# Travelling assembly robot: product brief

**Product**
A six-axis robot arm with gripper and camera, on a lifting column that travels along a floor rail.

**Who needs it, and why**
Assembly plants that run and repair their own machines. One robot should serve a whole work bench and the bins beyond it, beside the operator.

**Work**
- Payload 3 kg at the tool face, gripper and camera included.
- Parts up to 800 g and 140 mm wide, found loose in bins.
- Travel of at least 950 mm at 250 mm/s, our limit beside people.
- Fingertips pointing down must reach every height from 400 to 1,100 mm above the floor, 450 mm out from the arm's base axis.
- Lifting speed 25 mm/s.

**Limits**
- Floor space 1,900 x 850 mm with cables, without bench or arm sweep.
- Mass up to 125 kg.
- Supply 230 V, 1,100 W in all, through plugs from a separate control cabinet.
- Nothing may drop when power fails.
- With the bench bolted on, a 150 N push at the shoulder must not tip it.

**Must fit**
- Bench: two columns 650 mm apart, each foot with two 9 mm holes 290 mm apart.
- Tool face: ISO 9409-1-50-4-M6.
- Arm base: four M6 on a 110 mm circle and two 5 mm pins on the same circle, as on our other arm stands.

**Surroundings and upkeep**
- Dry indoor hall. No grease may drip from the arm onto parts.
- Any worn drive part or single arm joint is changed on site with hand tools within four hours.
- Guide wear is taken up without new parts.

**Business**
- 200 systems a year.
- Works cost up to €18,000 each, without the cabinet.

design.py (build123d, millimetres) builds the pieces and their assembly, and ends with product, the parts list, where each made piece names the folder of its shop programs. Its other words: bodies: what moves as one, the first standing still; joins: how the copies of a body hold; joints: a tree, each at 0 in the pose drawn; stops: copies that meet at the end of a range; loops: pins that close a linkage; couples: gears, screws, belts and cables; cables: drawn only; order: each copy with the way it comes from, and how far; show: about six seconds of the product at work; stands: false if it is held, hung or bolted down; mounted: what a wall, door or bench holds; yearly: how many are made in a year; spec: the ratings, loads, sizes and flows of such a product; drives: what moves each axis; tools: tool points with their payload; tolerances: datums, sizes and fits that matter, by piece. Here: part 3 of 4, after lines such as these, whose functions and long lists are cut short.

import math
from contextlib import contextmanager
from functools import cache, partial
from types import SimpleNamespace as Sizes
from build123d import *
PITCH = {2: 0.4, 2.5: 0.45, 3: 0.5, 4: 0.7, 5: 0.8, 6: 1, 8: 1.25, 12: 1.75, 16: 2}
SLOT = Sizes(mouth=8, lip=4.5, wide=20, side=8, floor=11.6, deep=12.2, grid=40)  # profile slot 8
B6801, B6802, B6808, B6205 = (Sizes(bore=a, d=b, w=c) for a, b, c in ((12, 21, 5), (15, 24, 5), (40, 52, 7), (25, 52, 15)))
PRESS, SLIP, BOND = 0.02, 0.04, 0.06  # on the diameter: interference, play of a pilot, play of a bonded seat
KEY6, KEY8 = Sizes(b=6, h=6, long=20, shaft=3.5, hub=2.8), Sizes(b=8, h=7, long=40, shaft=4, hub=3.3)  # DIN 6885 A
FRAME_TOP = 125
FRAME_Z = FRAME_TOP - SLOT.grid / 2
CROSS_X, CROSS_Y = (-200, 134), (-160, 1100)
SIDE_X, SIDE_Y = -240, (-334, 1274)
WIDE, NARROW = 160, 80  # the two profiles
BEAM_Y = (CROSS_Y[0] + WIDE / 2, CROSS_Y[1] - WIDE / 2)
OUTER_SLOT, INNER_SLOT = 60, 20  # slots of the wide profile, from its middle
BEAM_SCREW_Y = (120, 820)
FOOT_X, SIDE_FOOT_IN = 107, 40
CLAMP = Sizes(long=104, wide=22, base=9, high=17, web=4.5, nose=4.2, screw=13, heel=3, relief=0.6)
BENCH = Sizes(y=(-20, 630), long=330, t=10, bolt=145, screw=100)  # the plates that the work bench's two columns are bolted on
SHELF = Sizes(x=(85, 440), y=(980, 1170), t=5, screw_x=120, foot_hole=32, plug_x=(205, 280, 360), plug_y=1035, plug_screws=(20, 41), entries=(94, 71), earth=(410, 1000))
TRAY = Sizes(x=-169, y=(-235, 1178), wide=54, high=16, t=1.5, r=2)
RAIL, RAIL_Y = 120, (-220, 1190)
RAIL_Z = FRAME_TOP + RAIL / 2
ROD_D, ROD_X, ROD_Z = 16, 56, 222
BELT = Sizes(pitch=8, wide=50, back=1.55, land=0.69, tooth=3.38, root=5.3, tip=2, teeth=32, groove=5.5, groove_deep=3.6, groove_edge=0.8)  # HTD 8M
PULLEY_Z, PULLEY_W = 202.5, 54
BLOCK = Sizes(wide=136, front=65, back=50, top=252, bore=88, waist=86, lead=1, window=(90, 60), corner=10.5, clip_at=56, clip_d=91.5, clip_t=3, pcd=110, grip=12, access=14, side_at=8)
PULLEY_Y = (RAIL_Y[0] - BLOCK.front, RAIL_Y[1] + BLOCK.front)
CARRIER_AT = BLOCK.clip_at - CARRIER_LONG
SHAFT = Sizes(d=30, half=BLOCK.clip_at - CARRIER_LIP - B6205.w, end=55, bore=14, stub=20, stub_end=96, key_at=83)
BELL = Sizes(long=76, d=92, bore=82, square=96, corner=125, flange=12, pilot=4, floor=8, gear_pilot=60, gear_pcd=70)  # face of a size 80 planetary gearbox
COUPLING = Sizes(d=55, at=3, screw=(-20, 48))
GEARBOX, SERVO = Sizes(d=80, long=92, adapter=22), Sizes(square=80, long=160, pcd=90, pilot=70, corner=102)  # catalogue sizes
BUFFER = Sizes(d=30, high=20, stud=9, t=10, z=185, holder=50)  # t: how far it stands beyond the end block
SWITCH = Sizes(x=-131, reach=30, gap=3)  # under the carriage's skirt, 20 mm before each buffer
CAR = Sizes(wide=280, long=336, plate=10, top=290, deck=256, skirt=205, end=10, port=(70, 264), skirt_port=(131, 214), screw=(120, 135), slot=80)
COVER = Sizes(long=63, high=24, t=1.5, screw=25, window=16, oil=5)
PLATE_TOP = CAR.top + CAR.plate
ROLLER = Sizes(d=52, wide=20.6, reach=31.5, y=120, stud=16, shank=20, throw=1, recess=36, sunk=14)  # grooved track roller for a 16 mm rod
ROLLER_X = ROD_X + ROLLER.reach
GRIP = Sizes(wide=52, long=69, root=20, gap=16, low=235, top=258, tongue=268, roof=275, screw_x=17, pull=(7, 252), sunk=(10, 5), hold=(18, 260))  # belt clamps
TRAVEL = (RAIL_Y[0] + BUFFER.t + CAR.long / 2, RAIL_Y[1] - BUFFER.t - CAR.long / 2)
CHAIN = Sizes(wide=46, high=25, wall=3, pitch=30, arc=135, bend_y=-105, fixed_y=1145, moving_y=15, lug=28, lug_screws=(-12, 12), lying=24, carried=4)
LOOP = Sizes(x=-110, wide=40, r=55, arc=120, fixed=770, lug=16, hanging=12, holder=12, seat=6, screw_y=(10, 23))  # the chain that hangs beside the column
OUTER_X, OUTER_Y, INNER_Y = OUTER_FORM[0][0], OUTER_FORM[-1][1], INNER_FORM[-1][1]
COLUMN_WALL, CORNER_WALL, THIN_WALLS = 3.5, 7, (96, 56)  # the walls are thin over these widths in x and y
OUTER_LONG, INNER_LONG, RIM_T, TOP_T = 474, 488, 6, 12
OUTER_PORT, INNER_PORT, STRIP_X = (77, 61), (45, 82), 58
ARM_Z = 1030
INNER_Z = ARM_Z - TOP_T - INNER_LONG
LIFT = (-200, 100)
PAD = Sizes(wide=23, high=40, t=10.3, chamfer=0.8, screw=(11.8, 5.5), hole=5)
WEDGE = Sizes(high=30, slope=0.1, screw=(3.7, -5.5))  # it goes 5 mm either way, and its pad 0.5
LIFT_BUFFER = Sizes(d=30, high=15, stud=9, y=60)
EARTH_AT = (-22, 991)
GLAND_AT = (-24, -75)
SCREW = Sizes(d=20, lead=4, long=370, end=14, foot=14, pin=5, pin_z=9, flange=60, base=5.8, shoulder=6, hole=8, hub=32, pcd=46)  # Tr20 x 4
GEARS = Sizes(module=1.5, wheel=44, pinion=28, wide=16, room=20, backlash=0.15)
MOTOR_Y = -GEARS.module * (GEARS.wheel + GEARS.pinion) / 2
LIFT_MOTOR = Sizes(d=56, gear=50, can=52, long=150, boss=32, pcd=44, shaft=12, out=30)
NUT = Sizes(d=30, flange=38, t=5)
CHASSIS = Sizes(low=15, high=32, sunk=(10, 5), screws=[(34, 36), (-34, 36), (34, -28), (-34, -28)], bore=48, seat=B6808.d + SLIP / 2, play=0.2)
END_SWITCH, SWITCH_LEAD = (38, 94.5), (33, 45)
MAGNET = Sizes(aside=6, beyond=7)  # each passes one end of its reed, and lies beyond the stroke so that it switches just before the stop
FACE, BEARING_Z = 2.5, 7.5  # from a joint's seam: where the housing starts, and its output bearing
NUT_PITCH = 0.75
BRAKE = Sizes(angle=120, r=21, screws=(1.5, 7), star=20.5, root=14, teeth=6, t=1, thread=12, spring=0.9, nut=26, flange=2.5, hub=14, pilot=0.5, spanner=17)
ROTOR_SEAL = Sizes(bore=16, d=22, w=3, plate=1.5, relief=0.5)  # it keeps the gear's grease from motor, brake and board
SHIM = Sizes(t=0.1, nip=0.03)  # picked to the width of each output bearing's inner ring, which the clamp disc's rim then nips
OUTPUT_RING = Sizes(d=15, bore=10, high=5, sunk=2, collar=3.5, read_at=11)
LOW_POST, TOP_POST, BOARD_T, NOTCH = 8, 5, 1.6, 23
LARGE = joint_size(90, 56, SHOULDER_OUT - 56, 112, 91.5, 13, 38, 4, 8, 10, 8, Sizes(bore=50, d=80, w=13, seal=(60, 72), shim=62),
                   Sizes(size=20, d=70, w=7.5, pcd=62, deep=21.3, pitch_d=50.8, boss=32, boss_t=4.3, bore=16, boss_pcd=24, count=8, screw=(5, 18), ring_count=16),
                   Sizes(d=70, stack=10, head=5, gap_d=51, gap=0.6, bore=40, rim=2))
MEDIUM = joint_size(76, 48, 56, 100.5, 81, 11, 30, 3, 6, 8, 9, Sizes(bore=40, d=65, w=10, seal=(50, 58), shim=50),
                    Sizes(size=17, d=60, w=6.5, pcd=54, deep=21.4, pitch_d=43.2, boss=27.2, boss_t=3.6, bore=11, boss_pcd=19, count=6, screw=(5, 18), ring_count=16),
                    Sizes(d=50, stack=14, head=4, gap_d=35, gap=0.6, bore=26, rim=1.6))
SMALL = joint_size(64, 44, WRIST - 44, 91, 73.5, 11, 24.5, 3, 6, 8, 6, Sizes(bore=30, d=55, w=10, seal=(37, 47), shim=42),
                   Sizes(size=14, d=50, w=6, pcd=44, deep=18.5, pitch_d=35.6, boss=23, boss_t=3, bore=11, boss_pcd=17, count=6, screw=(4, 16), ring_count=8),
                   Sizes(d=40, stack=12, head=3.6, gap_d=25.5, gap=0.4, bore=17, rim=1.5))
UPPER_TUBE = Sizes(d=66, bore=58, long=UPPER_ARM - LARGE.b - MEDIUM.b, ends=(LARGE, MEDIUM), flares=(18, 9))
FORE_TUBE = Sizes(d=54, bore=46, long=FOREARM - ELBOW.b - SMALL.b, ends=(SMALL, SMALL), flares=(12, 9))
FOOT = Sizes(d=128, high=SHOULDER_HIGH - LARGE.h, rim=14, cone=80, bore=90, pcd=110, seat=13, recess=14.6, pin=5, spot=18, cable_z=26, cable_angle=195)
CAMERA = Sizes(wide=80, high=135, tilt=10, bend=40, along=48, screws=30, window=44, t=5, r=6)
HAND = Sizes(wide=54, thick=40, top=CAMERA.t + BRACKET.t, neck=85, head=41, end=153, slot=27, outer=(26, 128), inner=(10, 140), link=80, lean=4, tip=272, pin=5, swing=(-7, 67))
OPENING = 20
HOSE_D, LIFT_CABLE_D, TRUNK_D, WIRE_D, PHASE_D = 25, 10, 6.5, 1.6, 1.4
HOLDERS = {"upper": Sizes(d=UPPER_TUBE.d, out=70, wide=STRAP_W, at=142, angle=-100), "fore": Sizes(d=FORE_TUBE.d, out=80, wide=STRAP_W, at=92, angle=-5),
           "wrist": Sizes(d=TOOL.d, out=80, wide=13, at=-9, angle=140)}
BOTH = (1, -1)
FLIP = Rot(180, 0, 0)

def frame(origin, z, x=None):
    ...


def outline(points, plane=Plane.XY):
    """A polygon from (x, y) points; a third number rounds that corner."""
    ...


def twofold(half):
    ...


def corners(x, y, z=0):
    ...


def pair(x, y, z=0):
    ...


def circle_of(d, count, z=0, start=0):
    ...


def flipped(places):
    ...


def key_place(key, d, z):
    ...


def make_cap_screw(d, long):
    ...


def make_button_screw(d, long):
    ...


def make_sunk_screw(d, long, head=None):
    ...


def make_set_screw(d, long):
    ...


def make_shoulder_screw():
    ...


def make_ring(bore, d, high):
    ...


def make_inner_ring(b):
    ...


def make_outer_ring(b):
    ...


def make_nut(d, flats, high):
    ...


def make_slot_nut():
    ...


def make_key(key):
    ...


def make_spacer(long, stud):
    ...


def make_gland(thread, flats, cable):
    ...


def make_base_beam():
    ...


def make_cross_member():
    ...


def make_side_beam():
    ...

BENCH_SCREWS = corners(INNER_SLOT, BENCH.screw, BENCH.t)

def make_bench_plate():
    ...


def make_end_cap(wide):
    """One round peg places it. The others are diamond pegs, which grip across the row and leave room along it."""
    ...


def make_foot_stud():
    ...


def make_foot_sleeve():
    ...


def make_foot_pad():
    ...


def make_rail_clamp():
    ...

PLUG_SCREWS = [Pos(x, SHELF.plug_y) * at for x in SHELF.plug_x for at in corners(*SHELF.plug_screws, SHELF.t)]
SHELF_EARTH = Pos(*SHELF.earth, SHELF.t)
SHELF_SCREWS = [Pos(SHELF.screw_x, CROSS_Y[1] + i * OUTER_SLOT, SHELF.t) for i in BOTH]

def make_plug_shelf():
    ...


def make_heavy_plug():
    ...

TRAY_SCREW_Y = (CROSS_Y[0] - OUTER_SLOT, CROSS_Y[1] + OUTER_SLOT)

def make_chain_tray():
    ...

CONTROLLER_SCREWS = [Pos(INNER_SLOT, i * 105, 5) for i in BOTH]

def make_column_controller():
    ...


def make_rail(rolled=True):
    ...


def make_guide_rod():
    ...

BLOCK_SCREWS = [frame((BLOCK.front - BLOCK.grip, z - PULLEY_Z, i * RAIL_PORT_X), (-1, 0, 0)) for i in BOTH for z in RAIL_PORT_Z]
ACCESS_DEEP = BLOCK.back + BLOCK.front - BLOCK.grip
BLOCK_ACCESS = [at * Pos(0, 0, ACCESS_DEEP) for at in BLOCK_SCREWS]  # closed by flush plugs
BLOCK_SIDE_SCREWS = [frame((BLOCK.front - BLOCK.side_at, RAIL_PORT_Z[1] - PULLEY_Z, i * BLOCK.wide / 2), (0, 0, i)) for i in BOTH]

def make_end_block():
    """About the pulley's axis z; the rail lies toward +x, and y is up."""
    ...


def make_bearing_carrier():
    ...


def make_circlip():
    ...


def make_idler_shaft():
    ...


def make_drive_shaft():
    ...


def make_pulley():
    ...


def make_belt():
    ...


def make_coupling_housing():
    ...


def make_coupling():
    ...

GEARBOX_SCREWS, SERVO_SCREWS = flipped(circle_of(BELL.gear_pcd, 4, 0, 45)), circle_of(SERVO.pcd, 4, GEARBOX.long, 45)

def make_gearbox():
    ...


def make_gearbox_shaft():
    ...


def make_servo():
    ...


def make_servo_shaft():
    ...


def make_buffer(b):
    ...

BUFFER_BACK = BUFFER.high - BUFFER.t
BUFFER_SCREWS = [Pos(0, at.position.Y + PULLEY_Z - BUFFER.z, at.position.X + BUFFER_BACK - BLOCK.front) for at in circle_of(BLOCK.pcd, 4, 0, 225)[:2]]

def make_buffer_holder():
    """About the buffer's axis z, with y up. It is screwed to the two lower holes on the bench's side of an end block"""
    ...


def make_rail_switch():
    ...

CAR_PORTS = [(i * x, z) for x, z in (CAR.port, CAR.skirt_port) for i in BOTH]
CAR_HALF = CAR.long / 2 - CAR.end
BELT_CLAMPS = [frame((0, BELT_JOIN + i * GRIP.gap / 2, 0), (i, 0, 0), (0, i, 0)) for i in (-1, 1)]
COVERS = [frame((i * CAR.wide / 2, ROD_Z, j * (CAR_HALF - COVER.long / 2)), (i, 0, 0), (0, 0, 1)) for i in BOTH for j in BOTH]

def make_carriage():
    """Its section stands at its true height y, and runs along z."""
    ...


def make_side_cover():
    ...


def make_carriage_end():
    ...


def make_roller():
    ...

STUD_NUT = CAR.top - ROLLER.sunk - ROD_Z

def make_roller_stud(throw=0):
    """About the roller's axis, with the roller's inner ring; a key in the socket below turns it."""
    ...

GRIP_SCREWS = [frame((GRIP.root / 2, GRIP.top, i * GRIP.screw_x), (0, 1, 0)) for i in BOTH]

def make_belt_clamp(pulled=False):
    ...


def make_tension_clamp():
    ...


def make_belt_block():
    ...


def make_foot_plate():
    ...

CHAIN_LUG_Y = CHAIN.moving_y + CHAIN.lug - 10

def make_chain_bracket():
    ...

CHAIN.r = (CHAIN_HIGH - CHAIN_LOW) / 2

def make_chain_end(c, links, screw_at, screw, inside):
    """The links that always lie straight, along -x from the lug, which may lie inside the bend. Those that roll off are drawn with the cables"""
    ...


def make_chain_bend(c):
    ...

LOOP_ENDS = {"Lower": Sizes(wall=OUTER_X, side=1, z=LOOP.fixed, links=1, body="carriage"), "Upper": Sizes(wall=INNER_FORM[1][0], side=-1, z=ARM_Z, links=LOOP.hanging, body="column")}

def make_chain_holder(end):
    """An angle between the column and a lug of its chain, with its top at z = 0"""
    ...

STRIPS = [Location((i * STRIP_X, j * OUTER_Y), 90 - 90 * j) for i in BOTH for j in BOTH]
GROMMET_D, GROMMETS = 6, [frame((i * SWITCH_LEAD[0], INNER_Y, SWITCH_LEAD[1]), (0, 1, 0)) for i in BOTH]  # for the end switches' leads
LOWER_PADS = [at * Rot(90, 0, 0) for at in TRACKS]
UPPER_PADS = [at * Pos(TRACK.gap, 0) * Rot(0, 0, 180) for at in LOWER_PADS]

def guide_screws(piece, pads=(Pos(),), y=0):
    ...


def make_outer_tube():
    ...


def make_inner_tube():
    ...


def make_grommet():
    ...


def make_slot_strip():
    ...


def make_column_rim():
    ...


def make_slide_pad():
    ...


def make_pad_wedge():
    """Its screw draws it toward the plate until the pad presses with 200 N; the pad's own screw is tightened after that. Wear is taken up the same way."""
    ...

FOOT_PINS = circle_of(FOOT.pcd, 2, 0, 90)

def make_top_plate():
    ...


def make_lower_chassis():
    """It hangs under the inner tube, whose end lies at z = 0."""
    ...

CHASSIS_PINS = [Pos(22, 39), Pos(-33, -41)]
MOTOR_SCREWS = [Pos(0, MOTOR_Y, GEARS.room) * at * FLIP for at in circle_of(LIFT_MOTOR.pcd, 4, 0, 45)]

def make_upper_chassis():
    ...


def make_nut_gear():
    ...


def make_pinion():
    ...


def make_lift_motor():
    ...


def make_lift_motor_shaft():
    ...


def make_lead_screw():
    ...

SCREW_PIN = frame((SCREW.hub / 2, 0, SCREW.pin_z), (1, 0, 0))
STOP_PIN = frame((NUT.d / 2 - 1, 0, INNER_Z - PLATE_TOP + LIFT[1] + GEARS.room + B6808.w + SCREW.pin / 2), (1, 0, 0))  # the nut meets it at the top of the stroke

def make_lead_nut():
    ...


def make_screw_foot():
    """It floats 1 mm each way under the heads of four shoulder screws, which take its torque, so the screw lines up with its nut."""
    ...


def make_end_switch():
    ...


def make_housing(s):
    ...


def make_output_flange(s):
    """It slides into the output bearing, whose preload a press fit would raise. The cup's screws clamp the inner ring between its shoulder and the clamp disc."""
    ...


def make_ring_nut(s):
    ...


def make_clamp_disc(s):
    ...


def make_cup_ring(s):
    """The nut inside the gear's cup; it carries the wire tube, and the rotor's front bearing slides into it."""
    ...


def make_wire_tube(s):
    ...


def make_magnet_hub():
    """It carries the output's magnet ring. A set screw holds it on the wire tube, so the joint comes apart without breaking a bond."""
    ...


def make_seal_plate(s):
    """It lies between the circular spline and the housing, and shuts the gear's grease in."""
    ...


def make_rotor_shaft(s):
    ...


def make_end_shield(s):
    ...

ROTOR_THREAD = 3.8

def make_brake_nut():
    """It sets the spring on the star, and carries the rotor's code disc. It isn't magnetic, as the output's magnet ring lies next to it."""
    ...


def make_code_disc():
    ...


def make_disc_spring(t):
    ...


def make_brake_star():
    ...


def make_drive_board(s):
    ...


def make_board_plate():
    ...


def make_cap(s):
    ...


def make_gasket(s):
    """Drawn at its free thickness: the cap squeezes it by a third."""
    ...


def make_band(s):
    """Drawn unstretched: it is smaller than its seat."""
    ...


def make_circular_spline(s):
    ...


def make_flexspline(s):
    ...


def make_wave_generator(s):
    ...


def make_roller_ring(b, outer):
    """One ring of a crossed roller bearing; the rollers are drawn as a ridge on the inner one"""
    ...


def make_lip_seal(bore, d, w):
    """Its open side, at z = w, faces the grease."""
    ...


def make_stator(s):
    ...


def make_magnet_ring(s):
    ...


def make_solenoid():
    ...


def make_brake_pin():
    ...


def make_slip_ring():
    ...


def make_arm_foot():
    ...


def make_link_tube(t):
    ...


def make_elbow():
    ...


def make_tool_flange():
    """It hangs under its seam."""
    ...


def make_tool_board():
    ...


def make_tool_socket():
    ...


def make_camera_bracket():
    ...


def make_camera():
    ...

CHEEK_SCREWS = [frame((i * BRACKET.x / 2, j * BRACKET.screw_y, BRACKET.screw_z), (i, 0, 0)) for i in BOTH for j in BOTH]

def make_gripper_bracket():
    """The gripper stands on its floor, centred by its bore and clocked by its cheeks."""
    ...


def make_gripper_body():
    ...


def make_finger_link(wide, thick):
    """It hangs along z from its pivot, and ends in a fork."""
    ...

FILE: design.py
def make_link_cover():
    with BuildPart() as cover:
        with BuildSketch(Plane.YZ.offset(5.5)):
            with Locations((0, 42)):
                RectangleRounded(17, 52, 4)
        extrude(amount=2)
    return cover.part


KNUCKLE = Vector(HAND.link * math.sin(math.radians(HAND.lean)), 0, HAND.link * math.cos(math.radians(HAND.lean)))
PAD_X = OPENING / 2


def make_fingertip():
    (ox, oz), (ix, iz) = [(x + KNUCKLE.X, z + KNUCKLE.Z) for x, z in (HAND.outer, HAND.inner)]
    side = outline([(ox + 5, oz - 6, 4), (ox + 5, oz + 8, 6), (PAD_X + 13, iz + 14, 10), (PAD_X + 11, HAND.tip - 4, 2), (PAD_X + 3, HAND.tip - 4), (PAD_X + 3, iz + 8), (ix - 5, iz + 3, 2), (ix - 5, iz - 4, 3), (ox - 3, oz - 6, 3)], Plane.XZ)
    with BuildPart() as tip:
        extrude(side, amount=7, both=True)
        with Locations(frame((ox, 0, oz), (0, 1, 0))):
            Cylinder(HAND.pin / 2, 25)
        with Locations(frame((ix, 0, iz), (0, 1, 0))):
            Cylinder(HAND.pin / 2, 22)
    return tip.part


def make_finger_pad():
    tip = make_fingertip()
    with BuildPart() as pad:
        extrude(outline(twofold([(10, HAND.tip - 36), (10, HAND.tip, 7)]), Plane.YZ.offset(PAD_X)), amount=10)
        add(tip, mode=Mode.SUBTRACT)
    return pad.part


def strap_loop(h, out):
    """Round the link and over the bar of the saddle."""
    r, bar = h.d / 2 + out, (h.d / 2 + 2.5 + out, 10 + out / 3)
    leave = math.atan2(bar[1], bar[0]) + math.acos(r / math.hypot(*bar))
    x, y = r * math.cos(leave), r * math.sin(leave)
    with BuildSketch(mode=Mode.PRIVATE) as loop:
        with BuildLine():
            Polyline((x, -y), (bar[0], -bar[1]), bar, (x, y))
            ThreePointArc((x, y), (-r, 0), (x, -y))
        make_face()
    return loop.sketch


def make_strap(h):
    with BuildPart() as strap:
        extrude(strap_loop(h, 2), amount=h.wide / 2 - 2, both=True)
        with Locations((-h.d / 2 - 2, 0)):
            Box(5, 16, h.wide - 2)  # its buckle
        extrude(strap_loop(h, 0), amount=h.wide, both=True, mode=Mode.SUBTRACT)
    return strap.part


def make_hose_holder(h):
    """A saddle on the link, and an eye with a latch for the hose."""
    strap = make_strap(h)
    with BuildPart() as holder:
        with BuildSketch():
            with Locations((h.d / 2 + 1, 0)):
                RectangleRounded(18, 36, 3)
            with Locations((h.out / 2 + 5, 0)):
                Rectangle(h.out - 10, 20)
            with Locations((h.out, 0)):
                RectangleRounded(HOSE_D + 11, HOSE_D + 11, 11)
            with Locations((h.out + HOSE_D / 2 + 6, 0)):
                RectangleRounded(6, 14, 1.5)
            Circle(h.d / 2, mode=Mode.SUBTRACT)
            with Locations((h.out, 0)):
                Circle(HOSE_D / 2 + 1, mode=Mode.SUBTRACT)
        extrude(amount=h.wide / 2, both=True)
        add(strap, mode=Mode.SUBTRACT)
    return holder.part


# ---------------------------------------------------------------- The list of pieces
PIECES, MAKERS, PLACES = {}, {}, {}
SIZES = {"Large": LARGE, "Medium": MEDIUM, "Small": SMALL}
SILVER, BLACK, GREY, BLUE = "anodised aluminium", "#1c1c1e paint", "#85888b paint", "#8fb9d9 plastic"
EXTRUDED, ALLOY, SHEET, C45 = "aluminium 6063-T6", "aluminium 6061-T6", "aluminium 5052-H32", "steel C45"


def made(name, maker, material, finish, **more):
    PIECES[name], MAKERS[name] = {"folder": name.lower().replace(" ", "_"), "material": material, "finish": finish, **more}, maker


def bought(name, maker, sold_as, finish=None, grams=None, material=None, **more):
    PIECES[name], MAKERS[name] = {key: value for key, value in dict(bought=sold_as, finish=finish, grams=grams, material=material, **more).items() if value}, maker
    return name


def xyz(point):
    return [round(c, 4) for c in (point.position if isinstance(point, Location) else point)]


def threads(places, d, deep, male=False, pitch=None):
    return [{"male": male, "d": d, "pitch": pitch or PITCH[d], "from": xyz(at), "to": xyz(at * Pos(0, 0, -deep))} for at in places]


def cap_screw(d, long):
    return bought(f"Cap screw M{d}x{long}", partial(make_cap_screw, d, long), f"ISO4762 M{d}x{long}", "zinc steel")


def button_screw(d, long, finish="zinc steel"):
    return bought(f"Button screw M{d}x{long}", partial(make_button_screw, d, long), f"ISO7380 M{d}x{long}", finish)


def sunk_screw(d, long, finish="zinc steel"):
    return bought(f"Countersunk screw M{d}x{long}", partial(make_sunk_screw, d, long), f"ISO10642 M{d}x{long}", finish)


def small_head_screw(s, long):
    cone = (s.head - s.screw) / 2
    return bought(f"Torx screw M{s.screw}x{long}", partial(make_sunk_screw, s.screw, long, s.head), f"countersunk hexalobular screw ISO 14581 M{s.screw}x{long}", "zinc steel", round(0.007 * s.screw**2 * long, 1), "steel",
                  threads=threads([Pos(0, 0, -cone)], s.screw, long - cone, male=True))


def set_screw(d, long):
    return bought(f"Set screw M{d}x{long}", partial(make_set_screw, d, long), f"ISO4026 M{d}x{long}")


def dowel(d, long):
    return bought(f"Dowel {d}x{long}", partial(make_ring, 0, d, long), f"ISO2338 {d}x{long}")


made("Base beam", make_base_beam, EXTRUDED, SILVER)
made("Cross member", make_cross_member, EXTRUDED, SILVER)
made("Side beam", make_side_beam, EXTRUDED, SILVER)
made("Foot sleeve", make_foot_sleeve, ALLOY, "aluminium")
made("Bench plate", make_bench_plate, ALLOY, SILVER)
made("Rail", make_rail, EXTRUDED, SILVER, set=True)
made("Rail clamp", make_rail_clamp, EXTRUDED, SILVER)
made("Guide rod", make_guide_rod, "hardened shaft steel", "steel")
made("Plug shelf", make_plug_shelf, SHEET, "aluminium")
made("Chain tray", make_chain_tray, SHEET, "aluminium")
made("End block", make_end_block, ALLOY, BLACK)
made("Buffer holder", make_buffer_holder, ALLOY, BLACK)
made("Bearing carrier", make_bearing_carrier, ALLOY, BLACK)
made("Idler shaft", make_idler_shaft, C45, "blackened steel")
made("Drive shaft", make_drive_shaft, C45, "blackened steel")
made("Coupling housing", make_coupling_housing, ALLOY, BLACK)
made("Carriage", make_carriage, EXTRUDED, SILVER)
made("Carriage end", make_carriage_end, ALLOY, BLACK)
made("Side cover", make_side_cover, SHEET, BLACK)
made("Belt clamp", make_belt_clamp, EXTRUDED, "aluminium")
made("Tension clamp", make_tension_clamp, EXTRUDED, "aluminium")
made("Belt block", make_belt_block, EXTRUDED, "aluminium")
made("Foot plate", make_foot_plate, ALLOY, SILVER)
made("Chain bracket", make_chain_bracket, SHEET, "aluminium")
made("Outer tube", make_outer_tube, EXTRUDED, SILVER)
made("Inner tube", make_inner_tube, EXTRUDED, SILVER)
made("Column rim", make_column_rim, "acetal (POM)", "#2b2d31 plastic")
made("Slide pad", make_slide_pad, "acetal (POM)", "white plastic")
made("Pad wedge", make_pad_wedge, EXTRUDED, "aluminium")
made("Top plate", make_top_plate, ALLOY, SILVER)
made("Lower chassis", make_lower_chassis, ALLOY, "aluminium")
made("Upper chassis", make_upper_chassis, ALLOY, "aluminium")
made("Nut gear", make_nut_gear, C45, "steel")
made("Pinion", make_pinion, C45, "steel")
made("Screw foot", make_screw_foot, C45, "blackened steel")
made("Arm foot", make_arm_foot, ALLOY, SILVER)
made("Upper arm tube", partial(make_link_tube, UPPER_TUBE), ALLOY, SILVER)
made("Forearm tube", partial(make_link_tube, FORE_TUBE), ALLOY, SILVER)
made("Elbow", make_elbow, "aluminium A356", GREY)
made("Tool flange", make_tool_flange, ALLOY, SILVER)
made("Tool board", make_tool_board, "FR4", "green plastic")
made("Brake star", make_brake_star, "stainless spring steel 301", "stainless steel")
made("Magnet hub", make_magnet_hub, ALLOY, "aluminium")
made("Brake nut", make_brake_nut, "stainless steel 303", "stainless steel", threads=threads([FLIP], BRAKE.thread, BRAKE.flange + BRAKE.pilot, pitch=NUT_PITCH))
made("Board plate", make_board_plate, SHEET, "aluminium")
made("Camera bracket", make_camera_bracket, SHEET, BLACK)
made("Gripper bracket", make_gripper_bracket, ALLOY, SILVER)

SOLD = {  # name and grams of each part of motor, gear and output bearing
    "Large": (("70 x 10, bore 40, 0.75 N m", 192, 62), ("20, high-torque type, 100 to 1, 52 N m", 130, 56, 84), ("50 x 80 x 13, split outer ring, 20.9 kN", 157, 113)),
    "Medium": (("50 x 14, bore 26, 0.42 N m", 112, 44), ("17, high-torque type, 100 to 1, 31 N m", 75, 30, 45), ("40 x 65 x 10, split outer ring, 10.6 kN", 93, 67)),
    "Small": (("40 x 12, bore 17, 0.15 N m", 80, 26), ("14, high-torque type, 100 to 1, 10 N m", 45, 18, 27), ("30 x 55 x 10, split outer ring, 8.36 kN", 71, 49))}
for size, s in SIZES.items():
    motor, gear, bearing = SOLD[size]
    nut_thread = partial(threads, [Pos(0, 0, FACE) * FLIP], s.thread, pitch=NUT_PITCH)
    made(f"{size} housing", partial(make_housing, s), "aluminium A356", GREY, threads=nut_thread(BEARING_Z - FACE - 1))
    made(f"{size} ring nut", partial(make_ring_nut, s), "aluminium 7075-T6", "aluminium", threads=nut_thread(BEARING_Z - FACE, male=True))
    made(f"{size} output flange", partial(make_output_flange, s), "aluminium 7075-T6", SILVER)
    made(f"{size} clamp disc", partial(make_clamp_disc, s), "aluminium 7075-T6", "aluminium")
    made(f"{size} cup ring", partial(make_cup_ring, s), C45, "steel")
    made(f"{size} wire tube", partial(make_wire_tube, s), "stainless steel 304", "stainless steel")
    made(f"{size} seal plate", partial(make_seal_plate, s), ALLOY, "aluminium")
    made(f"{size} rotor shaft", partial(make_rotor_shaft, s), C45, "steel", threads=threads([Pos(0, 0, s.rotor_top)], BRAKE.thread, ROTOR_THREAD, male=True, pitch=NUT_PITCH))
    made(f"{size} end shield", partial(make_end_shield, s), ALLOY, "aluminium")
    made(f"{size} drive board", partial(make_drive_board, s), "FR4", "green plastic")
    made(f"{size} cap", partial(make_cap, s), "ABS", BLUE)
    made(f"{size} gasket", partial(make_gasket, s), "foam", "black rubber")  # closed-cell EPDM
    made(f"{size} band", partial(make_band, s), "rubber EPDM", "black rubber")
    for part, maker, grams, finish in zip(("stator", "magnet ring"), (make_stator, make_magnet_ring), motor[1:], ("copper", "steel")):
        bought(f"{size} {part}", partial(maker, s), "frameless servo motor kit 48 V, " + motor[0], finish, grams, "steel")
    for part, maker, grams in zip(("circular spline", "flexspline", "wave generator"), (make_circular_spline, make_flexspline, make_wave_generator), gear[1:]):
        bought(f"{size} {part}", partial(maker, s), "strain wave reducer with hollow wave generator, cup set " + gear[0], "steel", grams, "steel")
    for part, grams in zip(("outer", "inner"), bearing[1:]):
        bought(f"{size} output bearing {part} ring", partial(make_roller_ring, s.bearing, part == "outer"), "crossed roller bearing " + bearing[0], "steel", grams, "steel")
    bought(f"{size} lip seal", partial(make_lip_seal, *s.seal, 4), "shaft seal {} x {} x 4, NBR".format(*s.seal), "black rubber", round(s.d / 25), "rubber NBR")
    bought(f"{size} slide ring", partial(make_ring, s.seal[0] + 0.2, s.neck, 0.9), f"PTFE thrust washer {s.seal[0]} x {s.neck}", "white plastic", round(s.d / 15), "PTFE")
    bought(f"{size} shim", partial(make_ring, s.bearing.bore, s.bearing.shim, SHIM.t), f"shim ring DIN 988 {s.bearing.bore} x {s.bearing.shim}, graded from {SHIM.t} to 0.2", "steel", round(s.d / 120, 1), "steel")

for number, b in (("6801", B6801), ("6802", B6802), ("6205", B6205)):  # all with two lip seals
    bought(f"Bearing {number} inner ring", partial(make_inner_ring, b), "BEARING " + number)
    bought(f"Bearing {number} outer ring", partial(make_outer_ring, b), "BEARING " + number)
bought("Bearing 6808 inner ring", partial(make_inner_ring, B6808), "ball bearing 6808, 40 x 52 x 7", "steel", 12, "steel")
bought("Bearing 6808 outer ring", partial(make_outer_ring, B6808), "ball bearing 6808, 40 x 52 x 7", "steel", 22, "steel")

LEVELLING_FOOT, TRACK_ROLLER = "levelling foot M16 x 110, pad 100", "grooved track roller 52 for a 16 mm rod, on a plain or eccentric stud 20 with M16 thread"
RAIL_DRIVE = "servo motor 230 V 750 W 2.4 N m with brake, absolute encoder and planetary gearbox 10 to 1"
LIFT_DRIVE, LIFT_SCREW = "planetary gear motor 56 mm, 24 V, 600 rpm, 1.8 N m, with Hall encoder", "lead screw Tr20 x 4, 370 long, end and pin holes machined to order, with keyed bronze flange nut"
CABLE_CHAIN, COLUMN_CHAIN = "cable chain 46 x 25, bend radius 90, 55 links, with end lugs", "cable chain 40 x 25, bend radius 55, 21 links, with end lugs"
SOLENOID = "pull solenoid 48 V 2 W, 2 mm stroke, with hardened collared pin, side-load guide and return spring"
GRIPPER = "electric two-finger gripper 24 V, 160 mm stroke, 120 N, with motor and lead screw gearbox"
bought("Wide end cap", partial(make_end_cap, WIDE), "profile end cap 160 x 40", "black plastic", 28, "PA6")
bought("Narrow end cap", partial(make_end_cap, NARROW), "profile end cap 80 x 40", "black plastic", 14, "PA6")
bought("Foot stud", make_foot_stud, LEVELLING_FOOT, "zinc steel", 200, "steel", threads=threads([Pos(0, 0, 136)], 16, 108, male=True))
bought("Foot pad", make_foot_pad, LEVELLING_FOOT, "black plastic", 85, "PA6")
bought("Thin nut M16", partial(make_nut, 16, 24, 8), "ISO4035 M16", "zinc steel")
bought("Slot nut", make_slot_nut, "T-slot nut M8 for slot 8", "zinc steel", 10, "steel", threads=threads([Pos(0, 0, 1.2)], 8, 7.6))
bought("Shoulder screw", make_shoulder_screw, "shoulder screw ISO 7379 6 x 6, M5", "blackened steel", 5, "steel", threads=threads([Pos()], 5, 9.5, male=True))
bought("Blanking plug", partial(make_ring, 0, BLOCK.access + 2 * PRESS, 5), "flush blanking plug for a 14 hole", "black plastic", 0.5, "LDPE")
bought("Heavy plug", make_heavy_plug, "heavy-duty connector, size 10, surface housing with hood and coding pins, 16 A 400 V", "#a9acae paint", 380, "aluminium")  # each is coded, so no hood fits another's housing
bought("Column controller", make_column_controller, "motor controller 24 V 15 A with RS-485 port, Hall and limit switch inputs", "#c9c9c2 plastic", 650, "ABS")
bought("Rail switch", make_rail_switch, "inductive limit switch 24 V, 6 mm range on all metals, on its foot", "black plastic", 60, "PBT-GF30")
for name, b in (("Buffer", BUFFER), ("Lift buffer", LIFT_BUFFER)):
    bought(name, partial(make_buffer, b), f"rubber buffer {b.d} x {b.high}, 70 Shore A, on an M8 steel stud", "black rubber", b.high + 12, "rubber NR", threads=threads([Pos()], 8, b.stud, male=True))
bought("Circlip", make_circlip, "bore circlip DIN 472 88 x 3", "steel", 30, "spring steel", flexible=True)
bought("Key 8x7x40", partial(make_key, KEY8), "parallel key DIN6885 A 8 x 7 x 40, steel C45", "steel", 17, C45)
bought("Key 6x6x20", partial(make_key, KEY6), "parallel key DIN6885 A 6 x 6 x 20, steel C45", "steel", 5, C45)
bought("Pulley", make_pulley, "timing pulley HTD 8M, 32 teeth, for a 50 belt, bore 30 with keyway", "steel", 1650, "steel")
bought("Belt", make_belt, "timing belt HTD 8M, 50 wide, polyurethane with steel cord", "#3a3a3e rubber", 1050, "TPU")
bought("Coupling", make_coupling, "backlash-free jaw coupling 55 x 56, bores 20 with keyways, one clamp hub, 60 N m", "aluminium", 280, "aluminium")
bought("Gearbox", make_gearbox, RAIL_DRIVE, "black paint", 1900, "steel", threads=threads(GEARBOX_SCREWS, 6, 10) + threads(SERVO_SCREWS, 5, 10))
bought("Gearbox shaft", make_gearbox_shaft, RAIL_DRIVE, "steel", 320, "steel")
bought("Servo", make_servo, RAIL_DRIVE, "black paint", 3000, "aluminium")
bought("Servo shaft", make_servo_shaft, RAIL_DRIVE, "steel", 300, "steel")
bought("Roller", make_roller, TRACK_ROLLER, "steel", 190, "steel")
for name, throw in (("Roller stud", 0), ("Eccentric stud", ROLLER.throw)):
    bought(name, partial(make_roller_stud, throw), TRACK_ROLLER, "steel", 330, "steel", threads=threads([Pos(0, throw, STUD_NUT + 13)], ROLLER.stud, 14, male=True))
bought("Washer M16", partial(make_ring, 17, 30, 3), "ISO7089 M16", "zinc steel")
bought("Nut M5", partial(make_nut, 5, 8, 4.7), "ISO4032 M5", "zinc steel")
bought("Chain fixed end", partial(make_chain_end, CHAIN, CHAIN.lying, TRAY_SCREW_Y[1] - CHAIN.fixed_y, 8, False), CABLE_CHAIN, "black plastic", 380, "PA6")
bought("Chain bend", partial(make_chain_bend, CHAIN), CABLE_CHAIN, "black plastic", 150, "PA6")
bought("Chain moving end", partial(make_chain_end, CHAIN, CHAIN.carried, CHAIN_LUG_Y - CHAIN.moving_y, 5, True), CABLE_CHAIN, "black plastic", 50, "PA6")

bought("Column chain bend", partial(make_chain_bend, LOOP), COLUMN_CHAIN, "black plastic", 90, "PA6")
for name, end in LOOP_ENDS.items():
    bought(f"{name} chain end", partial(make_chain_end, LOOP, end.links, LOOP.lug - LOOP.holder / 2, 5, True), COLUMN_CHAIN, "black plastic", 4 + 11 * end.links, "PA6")
    made(f"{name} chain holder", partial(make_chain_holder, end), ALLOY, BLACK)
bought("Slot strip", make_slot_strip, "slot cover strip 6, cut to length", "black plastic", 22, "PP")
bought("Lift motor", make_lift_motor, LIFT_DRIVE, "zinc steel", 1500, "steel", threads=threads(flipped(circle_of(LIFT_MOTOR.pcd, 4, 0, 45)), 5, 11))
bought("Lift motor shaft", make_lift_motor_shaft, LIFT_DRIVE, "steel", 45, "steel")
bought("Lead screw", make_lead_screw, LIFT_SCREW, "steel", 880, "steel")
bought("Lead nut", make_lead_nut, LIFT_SCREW, "bronze", 150, "phosphor bronze")
bought("End switch", make_end_switch, "reed limit switch 24 V, screw-on", "black plastic", 2, "PA6")
bought("Grommet", make_grommet, "rubber grommet, bore 3, for a 6 hole", "black rubber", 0.2, "rubber EPDM")
bought("Switch magnet", partial(make_ring, 0, 12, 2), "MAGNET 12x2")
bought("Lift gland", partial(make_gland, 20, 24, LIFT_CABLE_D), "cable gland M20 x 1.5 for 7 to 13 mm, nickel-plated brass", "nickel", 38, "brass", threads=threads([Pos()], 20, 8, male=True, pitch=1.5))
bought("Gland", partial(make_gland, 12, 15, TRUNK_D), "cable gland M12 x 1.5 for 3 to 6.5 mm, nickel-plated brass", "nickel", 14, "brass", threads=threads([Pos()], 12, 8, male=True, pitch=1.5))
for long, stud in ((LOW_POST, 8), (TOP_POST, 4.5)):
    bought(f"Spacer {long}", partial(make_spacer, long, stud), f"male-female hexagon standoff M2.5 x {long} + {stud}", "brass", round(0.16 * long, 1), "brass",
           threads=threads([Pos()], 2.5, stud, male=True) + threads([Pos(0, 0, long)], 2.5, 4))
bought("Rotor seal", partial(make_lip_seal, ROTOR_SEAL.bore, ROTOR_SEAL.d, ROTOR_SEAL.w), "shaft seal 16 x 22 x 3, NBR, single lip", "black rubber", 1.3, "rubber NBR")
bought("Bearing spring", partial(make_ring, 19.5, B6802.d - 0.2, 0.5), "wave spring washer 19.5 x 23.8 x 0.3 for a 24 bore, four waves, 1 high free, 80 N", "steel", 0.3, "spring steel", flexible=True)  # its waves are drawn flat
bought("Star wave spring", partial(make_ring, 12.2, 18, BRAKE.spring), "wave spring washer 12.2 x 18 x 0.3, three waves, 1.3 high free, 80 N", "steel", 0.3, "spring steel", flexible=True)  # its waves are drawn flat
bought("Star disc spring", partial(make_disc_spring, 0.7), "disc spring DIN 2093 C 25, 25 x 12.2 x 0.7, 1.6 high free, 600 N", "steel", 2, "spring steel", flexible=True)
bought("Elbow disc spring", partial(make_disc_spring, 0.5), "disc spring 25 x 12.2 x 0.5, 1.4 high free, 260 N", "steel", 1.5, "spring steel", flexible=True)
STAR_SPRINGS = {"Large": "Star disc spring", "Medium": "Elbow disc spring", "Small": "Star wave spring"}  # the stars slip at 120, 53 and 17 N m of their joints
bought("Code disc", make_code_disc, "reflective optical encoder disc 25 x 14 x 0.2, 865 lines and an index", "stainless steel", 0.5, "stainless steel 304")
bought("Output encoder ring", partial(make_ring, OUTPUT_RING.bore, OUTPUT_RING.d, OUTPUT_RING.high), "ring magnet 15 x 10 x 5, NdFeB N42, magnetised across", "nickel", 3.7, "steel")  # 49 to 123 mT at its chip
bought("Brake solenoid", make_solenoid, SOLENOID, "zinc steel", 7, "steel")
bought("Brake pin", make_brake_pin, SOLENOID, "steel", 0.8, "steel")
bought("Brake spring", partial(make_ring, 3, 3.6, 2.5), SOLENOID, "steel", 0.05, "spring steel")
bought("Slip ring", make_slip_ring, "capsule slip ring 22 mm, 6 ways of 2 A, with flange", "black plastic", 15, "PA6")
bought("Tool socket", make_tool_socket, "M8 socket, 8 poles, with the gripper's plug", "nickel", 9, "brass", threads=threads([Pos()], 8, 6, male=True, pitch=1))
bought("Camera", make_camera, "3D camera 24 V 6 W with Ethernet", "#c4c7ca paint", 650, "aluminium", threads=threads(corners(CAMERA.screws, CAMERA.screws), 4, 9))
bought("Gripper body", make_gripper_body, GRIPPER, "#c3c5c8 paint", 780, "aluminium", threads=threads([Pos(0, 0, CAMERA.t) * at * Pos(0, 0, -4) for at in CHEEK_SCREWS], 5, 14))
bought("Inner finger link", partial(make_finger_link, 22, 10), GRIPPER, "aluminium", 45, "aluminium")
bought("Outer finger link", partial(make_finger_link, 25, 11), GRIPPER, "aluminium", 50, "aluminium")
bought("Finger cover", make_link_cover, GRIPPER, "black plastic", 2, "ABS")
bought("Fingertip", make_fingertip, GRIPPER, "aluminium", 30, "aluminium")
bought("Finger pad", make_finger_pad, GRIPPER, "black rubber", 4, "rubber EPDM")
for link, h in HOLDERS.items():
    bought(f"Hose holder {h.d}", partial(make_hose_holder, h), f"conduit holder 25 with saddle for a tube of {h.d}", "black plastic", 2 * h.wide, "PA6")
    bought(f"Strap {h.d}", partial(make_strap, h), f"hook-and-loop strap for a tube of {h.d}", "black fabric", 6, "fabric")


# ---------------------------------------------------------------- Places, joins and the order of assembly
BODIES, JOINS, JOINTS, COUPLES, LOOPS, DRIVES, CABLES, BENCHES = {"frame": []}, [], [], [], [], [], [], [[]]
X, Y, Z = Vector(1, 0, 0), Vector(0, 1, 0), Vector(0, 0, 1)


def axis_of(at):
    return Plane(at).z_dir


def along_rail(x, y, z):
    return frame((x, y, z), Y, -X)


def copy_at(piece, at, body):
    PLACES.setdefault(piece, []).append(at)
    BODIES.setdefault(body, []).append(f"{piece}-{len(PLACES[piece])}")
    return BODIES[body][-1]


def step(names, way=None, travel=30, **more):
    BENCHES[-1].append({"put": names, **({"from": xyz(way), "travel": travel} if way is not None and BENCHES[-1] else {}), **more})


def put(piece, at, body, way=None, travel=30, join=None, **more):
    name = copy_at(piece, at, body)
    step([name], way, travel, **more)
    if join:
        JOINS.append([name, *join])
    return name


def fasten(piece, places, body, travel=30, join=None):
    """Screws, nuts and pins, each along its own axis. Threads that aren't for setting go in with thread locker, as do the joints' ring nuts and brake nuts."""
    ways = {}
    for at in places:
        ways.setdefault(tuple(xyz(axis_of(at))), []).append(copy_at(piece, at, body))
    for way, names in ways.items():
        step(names, way, travel)
        JOINS.extend([name, *join] for name in names if join)


@contextmanager
def aside(name, way=None, travel=30):
    """A group that is built on the bench and then put in as one."""
    BENCHES.append([])
    yield
    BENCHES[0].append({"group": name, "steps": BENCHES.pop()})
    step(["@" + name], way, travel)


def bearing_at(piece, at, inner_body, outer_body, way, travel=30, shaft=None, seat=None):
    rings = [copy_at(piece + " inner ring", at, inner_body), copy_at(piece + " outer ring", at, outer_body)]
    step(rings, way, travel)
    JOINS.extend([ring, other, "press"] for ring, other in zip(rings, (shaft, seat)) if other)


def slot_nut(mouth, out, way, travel):
    put("Slot nut", frame(Vector(mouth) - out * SLOT.lip, out, way), "frame", way, travel)


def hinge(name, on, moves, at, axis=None, **more):
    JOINTS.append({"name": name, "type": "hinge", "on": on, "moves": moves, "at": xyz(at), "axis": xyz(axis or axis_of(at)), **more})


ON_FRAME, ON_PLATE, LIFT_FOOT, ARM_BASE = (Pos(0, 0, z) for z in (FRAME_TOP, PLATE_TOP, INNER_Z, ARM_Z))
PULLEYS = [frame((0, y, PULLEY_Z), X, Y) for y in PULLEY_Y]
BELL_AT = PULLEYS[1] * Pos(0, 0, BLOCK.wide / 2)
SERVO_AT = BELL_AT * Pos(0, 0, BELL.long + GEARBOX.long) * Rot(0, 0, -90)
CONTROLLER_AT = ON_FRAME * Pos(SIDE_X, 995)
RAIL_SWITCHES = [ON_FRAME * Pos(SWITCH.x, TRAY_SCREW_Y[0]) * Rot(0, 0, -90), ON_FRAME * Pos(SWITCH.x + SWITCH.reach, TRAY_SCREW_Y[1])]
BELT_JAWS = ("Belt clamp", "Tension clamp")
HALF_TURN = (Rot(), Rot(0, 0, 180))


def build_frame():
    rail = put("Rail", along_rail(0, RAIL_Y[0], RAIL_Z), "frame")
    for i in BOTH:
        put("Guide rod", along_rail(i * ROD_X, RAIL_Y[0] + 0.5, ROD_Z), "frame", i * X, join=(rail, "crimp"))  # the profile's lips are rolled down on it
        for y in BEAM_SCREW_Y[::-1]:
            slot_nut((i * INNER_SLOT, y, FRAME_TOP), -Z, -Y, y - RAIL_Y[0] + 20)
    put("Base beam", along_rail(0, BEAM_Y[0], FRAME_Z), "frame", -Z)
    fasten(cap_screw(8, 50), flipped([Pos(i * INNER_SLOT, y, FRAME_TOP - SLOT.grid) for i in BOTH for y in BEAM_SCREW_Y]), "frame", 60)
    members, clamp_x = [], RAIL / 2 + CLAMP.screw
    for y, end, switch in zip(CROSS_Y, (-1, 1), RAIL_SWITCHES):
        members.append(put("Cross member", frame((CROSS_X[0], y, FRAME_Z), X, Y), "frame", -Z))
        clamp_y, shelf = y - end * INNER_SLOT, [SHELF.screw_x] * (end == 1)
        for slot, nuts in ((OUTER_SLOT, [TRAY.x, switch.position.X] + shelf), (INNER_SLOT, [-clamp_x, clamp_x]), (-OUTER_SLOT, [-clamp_x, clamp_x] + shelf)):
            for x in nuts:
                slot_nut((x, y + end * slot, FRAME_TOP), Z, X, CROSS_X[1] - x + 20)
        for i in BOTH:
            put("Rail clamp", frame((i * RAIL / 2, clamp_y, FRAME_TOP), -i * Y, i * X), "frame", i * X)
        fasten(cap_screw(8, 20), [Pos(0, clamp_y) * at for at in corners(clamp_x, SLOT.grid, FRAME_TOP + CLAMP.base)], "frame")
        put("Wide end cap", frame((CROSS_X[1], y, FRAME_Z), X, Y), "frame", X, join=(members[-1], "press"))  # the end caps hold by ribbed pegs, drawn smooth
    beam = put("Side beam", along_rail(SIDE_X, SIDE_Y[0], FRAME_Z), "frame", -X)
    fasten(cap_screw(8, 100), [frame((SIDE_X - NARROW / 2, y + i * OUTER_SLOT, FRAME_Z), -X) for y in CROSS_Y for i in BOTH], "frame", 110)
    for y in BENCH.y:
        plate = ON_FRAME * Pos(SIDE_X, y)
        for at in BENCH_SCREWS[::-1]:
            slot_nut((plate * at * Pos(0, 0, -BENCH.t)).position, Z, Y, SIDE_Y[1] - y + BENCH.long / 2)
        put("Bench plate", plate, "frame", Z)
        fasten(sunk_screw(8, 20), [plate * at for at in BENCH_SCREWS], "frame")
    for at in CONTROLLER_SCREWS[::-1]:
        slot_nut((CONTROLLER_AT * at * Pos(0, 0, -5)).position, Z, Y, 420)
    for y, end in zip(SIDE_Y, (-1, 1)):
        put("Narrow end cap", frame((SIDE_X, y, FRAME_Z), end * Y, X), "frame", end * Y, join=(beam, "press"))
    feet = [Pos(i * FOOT_X, y) for y in CROSS_Y for i in BOTH] + [Pos(SIDE_X, SIDE_Y[0] + SIDE_FOOT_IN), Pos(SIDE_X, SIDE_Y[1] - SIDE_FOOT_IN)]
    for k, at in enumerate(feet, 1):
        with aside(f"foot {k}", -Z, 60):
            step([copy_at("Foot stud", at, "frame"), copy_at("Foot pad", at, "frame")])
            for piece, down in (("Thin nut M16", 11), ("Washer M16", 3), ("Foot sleeve", 0)):
                put(piece, at * Pos(0, 0, FRAME_TOP - SLOT.grid - down), "frame", Z, 70)
        for piece, up in (("Washer M16", 0), ("Thin nut M16", 3)):
            put(piece, at * Pos(0, 0, FRAME_TOP + up), "frame", Z, 15)


def build_carriage():
    body = "carriage"
    with aside("carriage", -Y, 400):
        put("Carriage", along_rail(0, 0, 0), body)
        studs = corners(ROLLER_X, ROLLER.y, ROD_Z)
        for k, (at, throw) in enumerate(zip(studs, (ROLLER.throw, ROLLER.throw, 0, 0)), 1):  # the two eccentric studs take the play out of the guide
            at = at * Pos(0, -throw)
            step([copy_at("Eccentric stud" if throw else "Roller stud", at, body), copy_at("Roller", at, f"roller {k}")], -Z, 90)
            hinge(f"roller {k}", body, f"roller {k}", at)
        for piece, up in (("Washer M16", 0), ("Thin nut M16", 3)):
            fasten(piece, [at * Pos(0, 0, STUD_NUT + up) for at in studs], body)
        far, near = (turn * along_rail(0, CAR_HALF, 0) for turn in HALF_TURN)
        put("Carriage end", Pos(0, CAR.long - CAR.end) * near, body, Y)
        with aside("belt ends", -Y, 180):  # they draw out with the near end plate, so the belt is changed with the column in place
            put("Carriage end", near, body)
            for at, jaw in zip(BELT_CLAMPS, BELT_JAWS):
                with aside(jaw.lower(), Y):
                    put(jaw, at, body)
                    put("Belt block", at, body, Z)
                    fasten(cap_screw(6, 20), [at * screw * Pos(0, 0, GRIP.tongue - GRIP.top) for screw in GRIP_SCREWS], body)
            fasten(sunk_screw(6, 20, "blackened steel"), [near * at for at in pair(*GRIP.hold, CAR.end)], body)
            fasten(cap_screw(5, 110), [near * at for at in pair(*GRIP.pull, CAR.end - GRIP.sunk[1])], body, 115)  # threaded to the head, they move the far clamp 7 mm either way, and stretch the belt to 800 N
        fasten(button_screw(6, 20), [end * Pos(*p, CAR.end) for end in (far, near) for p in CAR_PORTS], body)
        covers = [along_rail(0, 0, 0) * at for at in COVERS]
        fasten("Side cover", covers, body)
        fasten(button_screw(3, 6, "blackened steel"), [cover * at for cover in covers for at in pair(COVER.screw, 0, COVER.t)], body)
    JOINTS.append({"name": "rail", "type": "slide", "on": "frame", "moves": body, "at": [0, 0, ROD_Z], "axis": xyz(Y), "range": list(TRAVEL)})


def build_rail_drive():
    for at, y, end, name, phase, jaw in zip(PULLEYS, RAIL_Y, (-1, 1), ("Idler", "Drive"), (180 / BELT.teeth, 0), BELT_JAWS):
        body, turned = name.lower() + " pulley", at * Rot(0, 0, phase)
        block_at = frame(at.position, -end * X, -end * Y)
        block = put("End block", block_at, "frame", end * Y)
        fasten(cap_screw(8, 30), [block_at * screw for screw in BLOCK_SCREWS], "frame", ACCESS_DEEP + 35)
        fasten("Blanking plug", [block_at * hole * Pos(0, 0, -5) for hole in BLOCK_ACCESS], "frame", join=(block, "press"))  # their ribs are drawn smooth
        fasten(button_screw(6, 12), [block_at * screw for screw in BLOCK_SIDE_SCREWS], "frame")
        with aside(body, X, 140):
            shaft = put(name + " shaft", turned, body)
            key = turned * key_place(KEY8, SHAFT.d, 0)
            put("Key 8x7x40", key, body, axis_of(key))
            pulley = put("Pulley", turned, body, -X, 90, (shaft, "press"))
        for side in (at, at * FLIP):
            bearing_at("Bearing 6205", side * Pos(0, 0, SHAFT.half), body, "frame", axis_of(side), 70, shaft)
            put("Bearing carrier", side * Pos(0, 0, CARRIER_AT), "frame", axis_of(side), 70, (BODIES["frame"][-1], "press"))
            put("Circlip", side * Pos(0, 0, BLOCK.clip_at), "frame", axis_of(side), 50, (block, "snap"))
        buffer = frame((-(BLOCK.wide + BUFFER.d) / 2, y + end * BUFFER_BACK, BUFFER.z), -end * Y, end * X)
        with aside(name.lower() + " stop", -X):  # the buffer gives at most 6 mm when the carriage runs into it at full speed and force
            put("Buffer holder", buffer, "frame")
            fasten("Buffer", [buffer], "frame")
        fasten(cap_screw(6, 40), [frame((buffer * screw).position - BUFFER.d / 2 * X, -X) for screw in BUFFER_SCREWS], "frame", 45)
        hinge(body, "frame", body, at)
        COUPLES.append({"follows": body, "drive": "rail", "ratio": -360 / (BELT.pitch * BELT.teeth), "between": [pulley, jaw + "-1"], "belt": "Belt-1"})
    put("Belt", PULLEYS[0], "frame", in_place="threaded")
    key, gearbox = PULLEYS[1] * key_place(KEY6, SHAFT.stub, SHAFT.key_at), BELL_AT * Pos(0, 0, BELL.long)
    put("Key 6x6x20", key, body, axis_of(key))
    coupling = put("Coupling", BELL_AT * Pos(0, 0, COUPLING.at), body, X, join=(shaft, "press"))
    with aside("rail drive", X, 70):
        step([copy_at("Gearbox", gearbox, "frame"), copy_at("Gearbox shaft", gearbox, body), copy_at("Servo", SERVO_AT, "frame"), copy_at("Servo shaft", SERVO_AT, "rail motor")])
        fasten(cap_screw(5, 16), [gearbox * at * Pos(0, 0, 8) for at in SERVO_SCREWS], "frame")
        put("Coupling housing", BELL_AT, "frame", -X, 50)
        fasten(cap_screw(6, 16), [gearbox * at * Pos(0, 0, BELL.floor) for at in GEARBOX_SCREWS], "frame", 90)
    for at in circle_of(BLOCK.pcd, 4, BELL.flange, 45):
        put(cap_screw(6, 25), BELL_AT * at, "frame", path=[xyz(30 * X), xyz(Plane(BELL_AT * at).x_dir * 40)])
    JOINS.append([coupling, "Gearbox shaft-1", "clamp"])
    hinge("rail motor", "frame", "rail motor", SERVO_AT)
    COUPLES.append({"follows": "rail motor", "drive": "drive pulley", "ratio": 10, "between": ["Servo shaft-1", "Gearbox shaft-1"], "unit": True})
    DRIVES.append({"joint": "rail", "by": ["Servo-1", "Servo shaft-1"], "rated": 150, "peak": 150, "speed": 250, "brake": True})  # the amplifier's limit, as people work beside the rail; the servo itself could give 500, and 800 at its peak


def build_fittings():
    put("Plug shelf", ON_FRAME, "frame", Z, 15)
    fasten(cap_screw(8, 16), [ON_FRAME * at for at in SHELF_SCREWS], "frame")
    fasten("Heavy plug", [ON_FRAME * Pos(x, SHELF.plug_y, SHELF.t) for x in SHELF.plug_x], "frame")
    fasten(cap_screw(5, 10), [ON_FRAME * at * Pos(0, 0, 5) for at in PLUG_SCREWS], "frame")
    fasten(button_screw(5, 12), [ON_FRAME * Pos(*SHELF.earth) * FLIP], "frame")  # the frame's earth stud; the wire's lug under the nut isn't drawn
    fasten("Nut M5", [ON_FRAME * SHELF_EARTH], "frame")
    put("Column controller", CONTROLLER_AT, "frame", Z)
    fasten("Rail switch", RAIL_SWITCHES, "frame")
    fasten(cap_screw(8, 16), [CONTROLLER_AT * at for at in CONTROLLER_SCREWS] + [at * Pos(0, 0, 5) for at in RAIL_SWITCHES], "frame")
    put("Chain tray", ON_FRAME * Pos(TRAY.x, 0), "frame", Z)
    fasten(cap_screw(8, 12), [ON_FRAME * Pos(TRAY.x, TRAY_SCREW_Y[0], TRAY.t)], "frame")


def build_lift_drive():
    body, motor = "column", LIFT_FOOT * Pos(0, MOTOR_Y, CHASSIS.high)
    mesh = Rot(0, 0, 180 / GEARS.pinion)
    lower = put("Lower chassis", LIFT_FOOT, body)
    fasten(dowel(5, 20), [LIFT_FOOT * at * Pos(0, 0, -12) for at in CHASSIS_PINS], body, join=(lower, "press"))
    with aside("lift nut", Z):
        nut = put("Lead nut", LIFT_FOOT, "lift nut")
        put("Key 6x6x20", LIFT_FOOT * key_place(KEY6, NUT.d, GEARS.room / 2), "lift nut", X)
        gear = put("Nut gear", LIFT_FOOT, "lift nut", Z, 40, (nut, "glue"))  # keyed, and set with retaining compound
        for z, way in ((-B6808.w, -Z), (GEARS.room, Z)):
            bearing_at("Bearing 6808", LIFT_FOOT * Pos(0, 0, z), "lift nut", body, way, shaft=gear)
    with aside("lift motor", Z, 40):
        put("Upper chassis", LIFT_FOOT, body)
        step([copy_at("Lift motor", motor, body), copy_at("Lift motor shaft", motor * mesh, "lift motor")], Z, 40)
        fasten(cap_screw(5, 16), [LIFT_FOOT * at * Pos(0, 0, -CHASSIS.sunk[1]) for at in MOTOR_SCREWS], body, 45)
        put("Pinion", motor * Pos(0, 0, -LIFT_MOTOR.out) * mesh, "lift motor", -Z, join=("Lift motor shaft-1", "glue"))  # keyed, and set with retaining compound
    fasten(cap_screw(6, 45), [LIFT_FOOT * Pos(*p, CHASSIS.high) for p in CHASSIS.screws], body, 50)
    switches = [LIFT_FOOT * Pos(i * END_SWITCH[0], END_SWITCH[1]) for i in BOTH]
    fasten("End switch", switches, body)
    fasten(cap_screw(3, 12), [at * Pos(0, 0, 6) for at in switches], body)
    JOINTS.append({"name": "lift", "type": "slide", "on": "carriage", "moves": body, "at": xyz(LIFT_FOOT), "axis": xyz(Z), "range": list(LIFT)})
    hinge("lift nut", body, "lift nut", LIFT_FOOT)
    hinge("lift motor", body, "lift motor", motor)
    COUPLES.extend([{"follows": "lift nut", "drive": "lift", "ratio": 360 / SCREW.lead, "between": [nut, "Lead screw-1"], "unit": True},
                    {"follows": "lift motor", "drive": "lift nut", "ratio": -GEARS.wheel / GEARS.pinion, "between": ["Pinion-1", gear]}])
    DRIVES.append({"joint": "lift", "by": ["Lift motor-1", "Lift motor shaft-1"], "rated": 1400, "peak": 2000, "speed": 25})


def build_inner_tube():
    body = "column"
    put("Inner tube", LIFT_FOOT, body, Z, 200)
    fasten("Grommet", [LIFT_FOOT * at for at in GROMMETS], body, 10)
    under = LIFT_FOOT * Pos(0, 0, -CHASSIS.low)
    fasten(cap_screw(6, 35), flipped([under * at for at in corners(*INNER_PORT)]), body, 40)
    for at in LOWER_PADS:
        for piece, sizes, long in (("Pad wedge", WEDGE, 30), ("Slide pad", PAD, 25)):
            put(piece, LIFT_FOOT * at, body, Plane(at).x_dir)
            put(cap_screw(4, long), under * guide_screws(sizes, [at])[0], body, path=[xyz(-35 * Z), xyz(Plane(at).x_dir * CAR.long / 2)])


def build_column():
    body, plate, rim = "carriage", Pos(0, 0, CAR.top), ON_PLATE * Pos(0, 0, OUTER_LONG)
    with aside("column", Z):  # it goes on the carriage only once the bench is bolted to its plates, and comes off before the bench does
        put("Foot plate", plate, body)
        with aside("lift screw", Z):
            foot = put("Screw foot", ON_PLATE, body)
            put("Lead screw", ON_PLATE, body, Z)
            put(dowel(SCREW.pin, SCREW.hub), ON_PLATE * SCREW_PIN * FLIP, body, X, 40, (foot, "press"))
        fasten("Shoulder screw", [ON_PLATE * at for at in circle_of(SCREW.pcd, 4, 0, 45)], body)
        fasten("Lift buffer", [ON_PLATE * Pos(0, i * LIFT_BUFFER.y) for i in BOTH], body)
        with aside("lift drive", Z, 200):
            build_lift_drive()
        put(dowel(SCREW.pin, NUT.d - 2), ON_PLATE * STOP_PIN * FLIP, body, X, 40, ("Lead screw-1", "press"))
        build_inner_tube()
        with aside("outer tube", Z, ARM_Z - PLATE_TOP):
            tube = put("Outer tube", ON_PLATE, body)
            for i, end in zip(BOTH, LIFT):
                magnet = frame((i * (END_SWITCH[0] - MAGNET.aside), OUTER_Y - COLUMN_WALL, INNER_Z + 3 + end + math.copysign(MAGNET.beyond, end)), -Y)
                JOINS.append([tube, put("Switch magnet", magnet, body, -Y, OUTER_Y), "glue"])
            fasten("Slot strip", [ON_PLATE * at for at in STRIPS], body, OUTER_LONG + 10)
        fasten(sunk_screw(6, 25), flipped([plate * at for at in corners(*OUTER_PORT)]), body)
        with aside("column rim", Z, 320):
            put("Column rim", rim, body)
            for piece, sizes, long in (("Slide pad", PAD, 16), ("Pad wedge", WEDGE, 20)):
                step([copy_at(piece, rim * at, body) for at in UPPER_PADS], -Z, 45)
                fasten(button_screw(4, long, "blackened steel"), [rim * at for at in guide_screws(sizes, UPPER_PADS, -RIM_T)], body)
        fasten(sunk_screw(6, 25), [rim * at for at in corners(*OUTER_PORT, RIM_T)], body)
        fasten(button_screw(5, 12), [frame((EARTH_AT[0], -INNER_Y, EARTH_AT[1]), -Y)], "column")  # the column's earth stud
        fasten("Nut M5", [frame((EARTH_AT[0], COLUMN_WALL - INNER_Y, EARTH_AT[1]), Y)], "column")
        top = put("Top plate", ARM_BASE * Pos(0, 0, -TOP_T), "column", Z)
        fasten(sunk_screw(6, 25), corners(*INNER_PORT, ARM_Z), "column")
        fasten(dowel(FOOT.pin, 20), [ARM_BASE * at * Pos(0, 0, -TOP_T) for at in FOOT_PINS], "column", join=(top, "press"))
        fasten("Lift gland", [Pos(*GLAND_AT, ARM_Z)], "column")
    fasten(sunk_screw(8, 25), corners(*CAR.screw, PLATE_TOP), body)
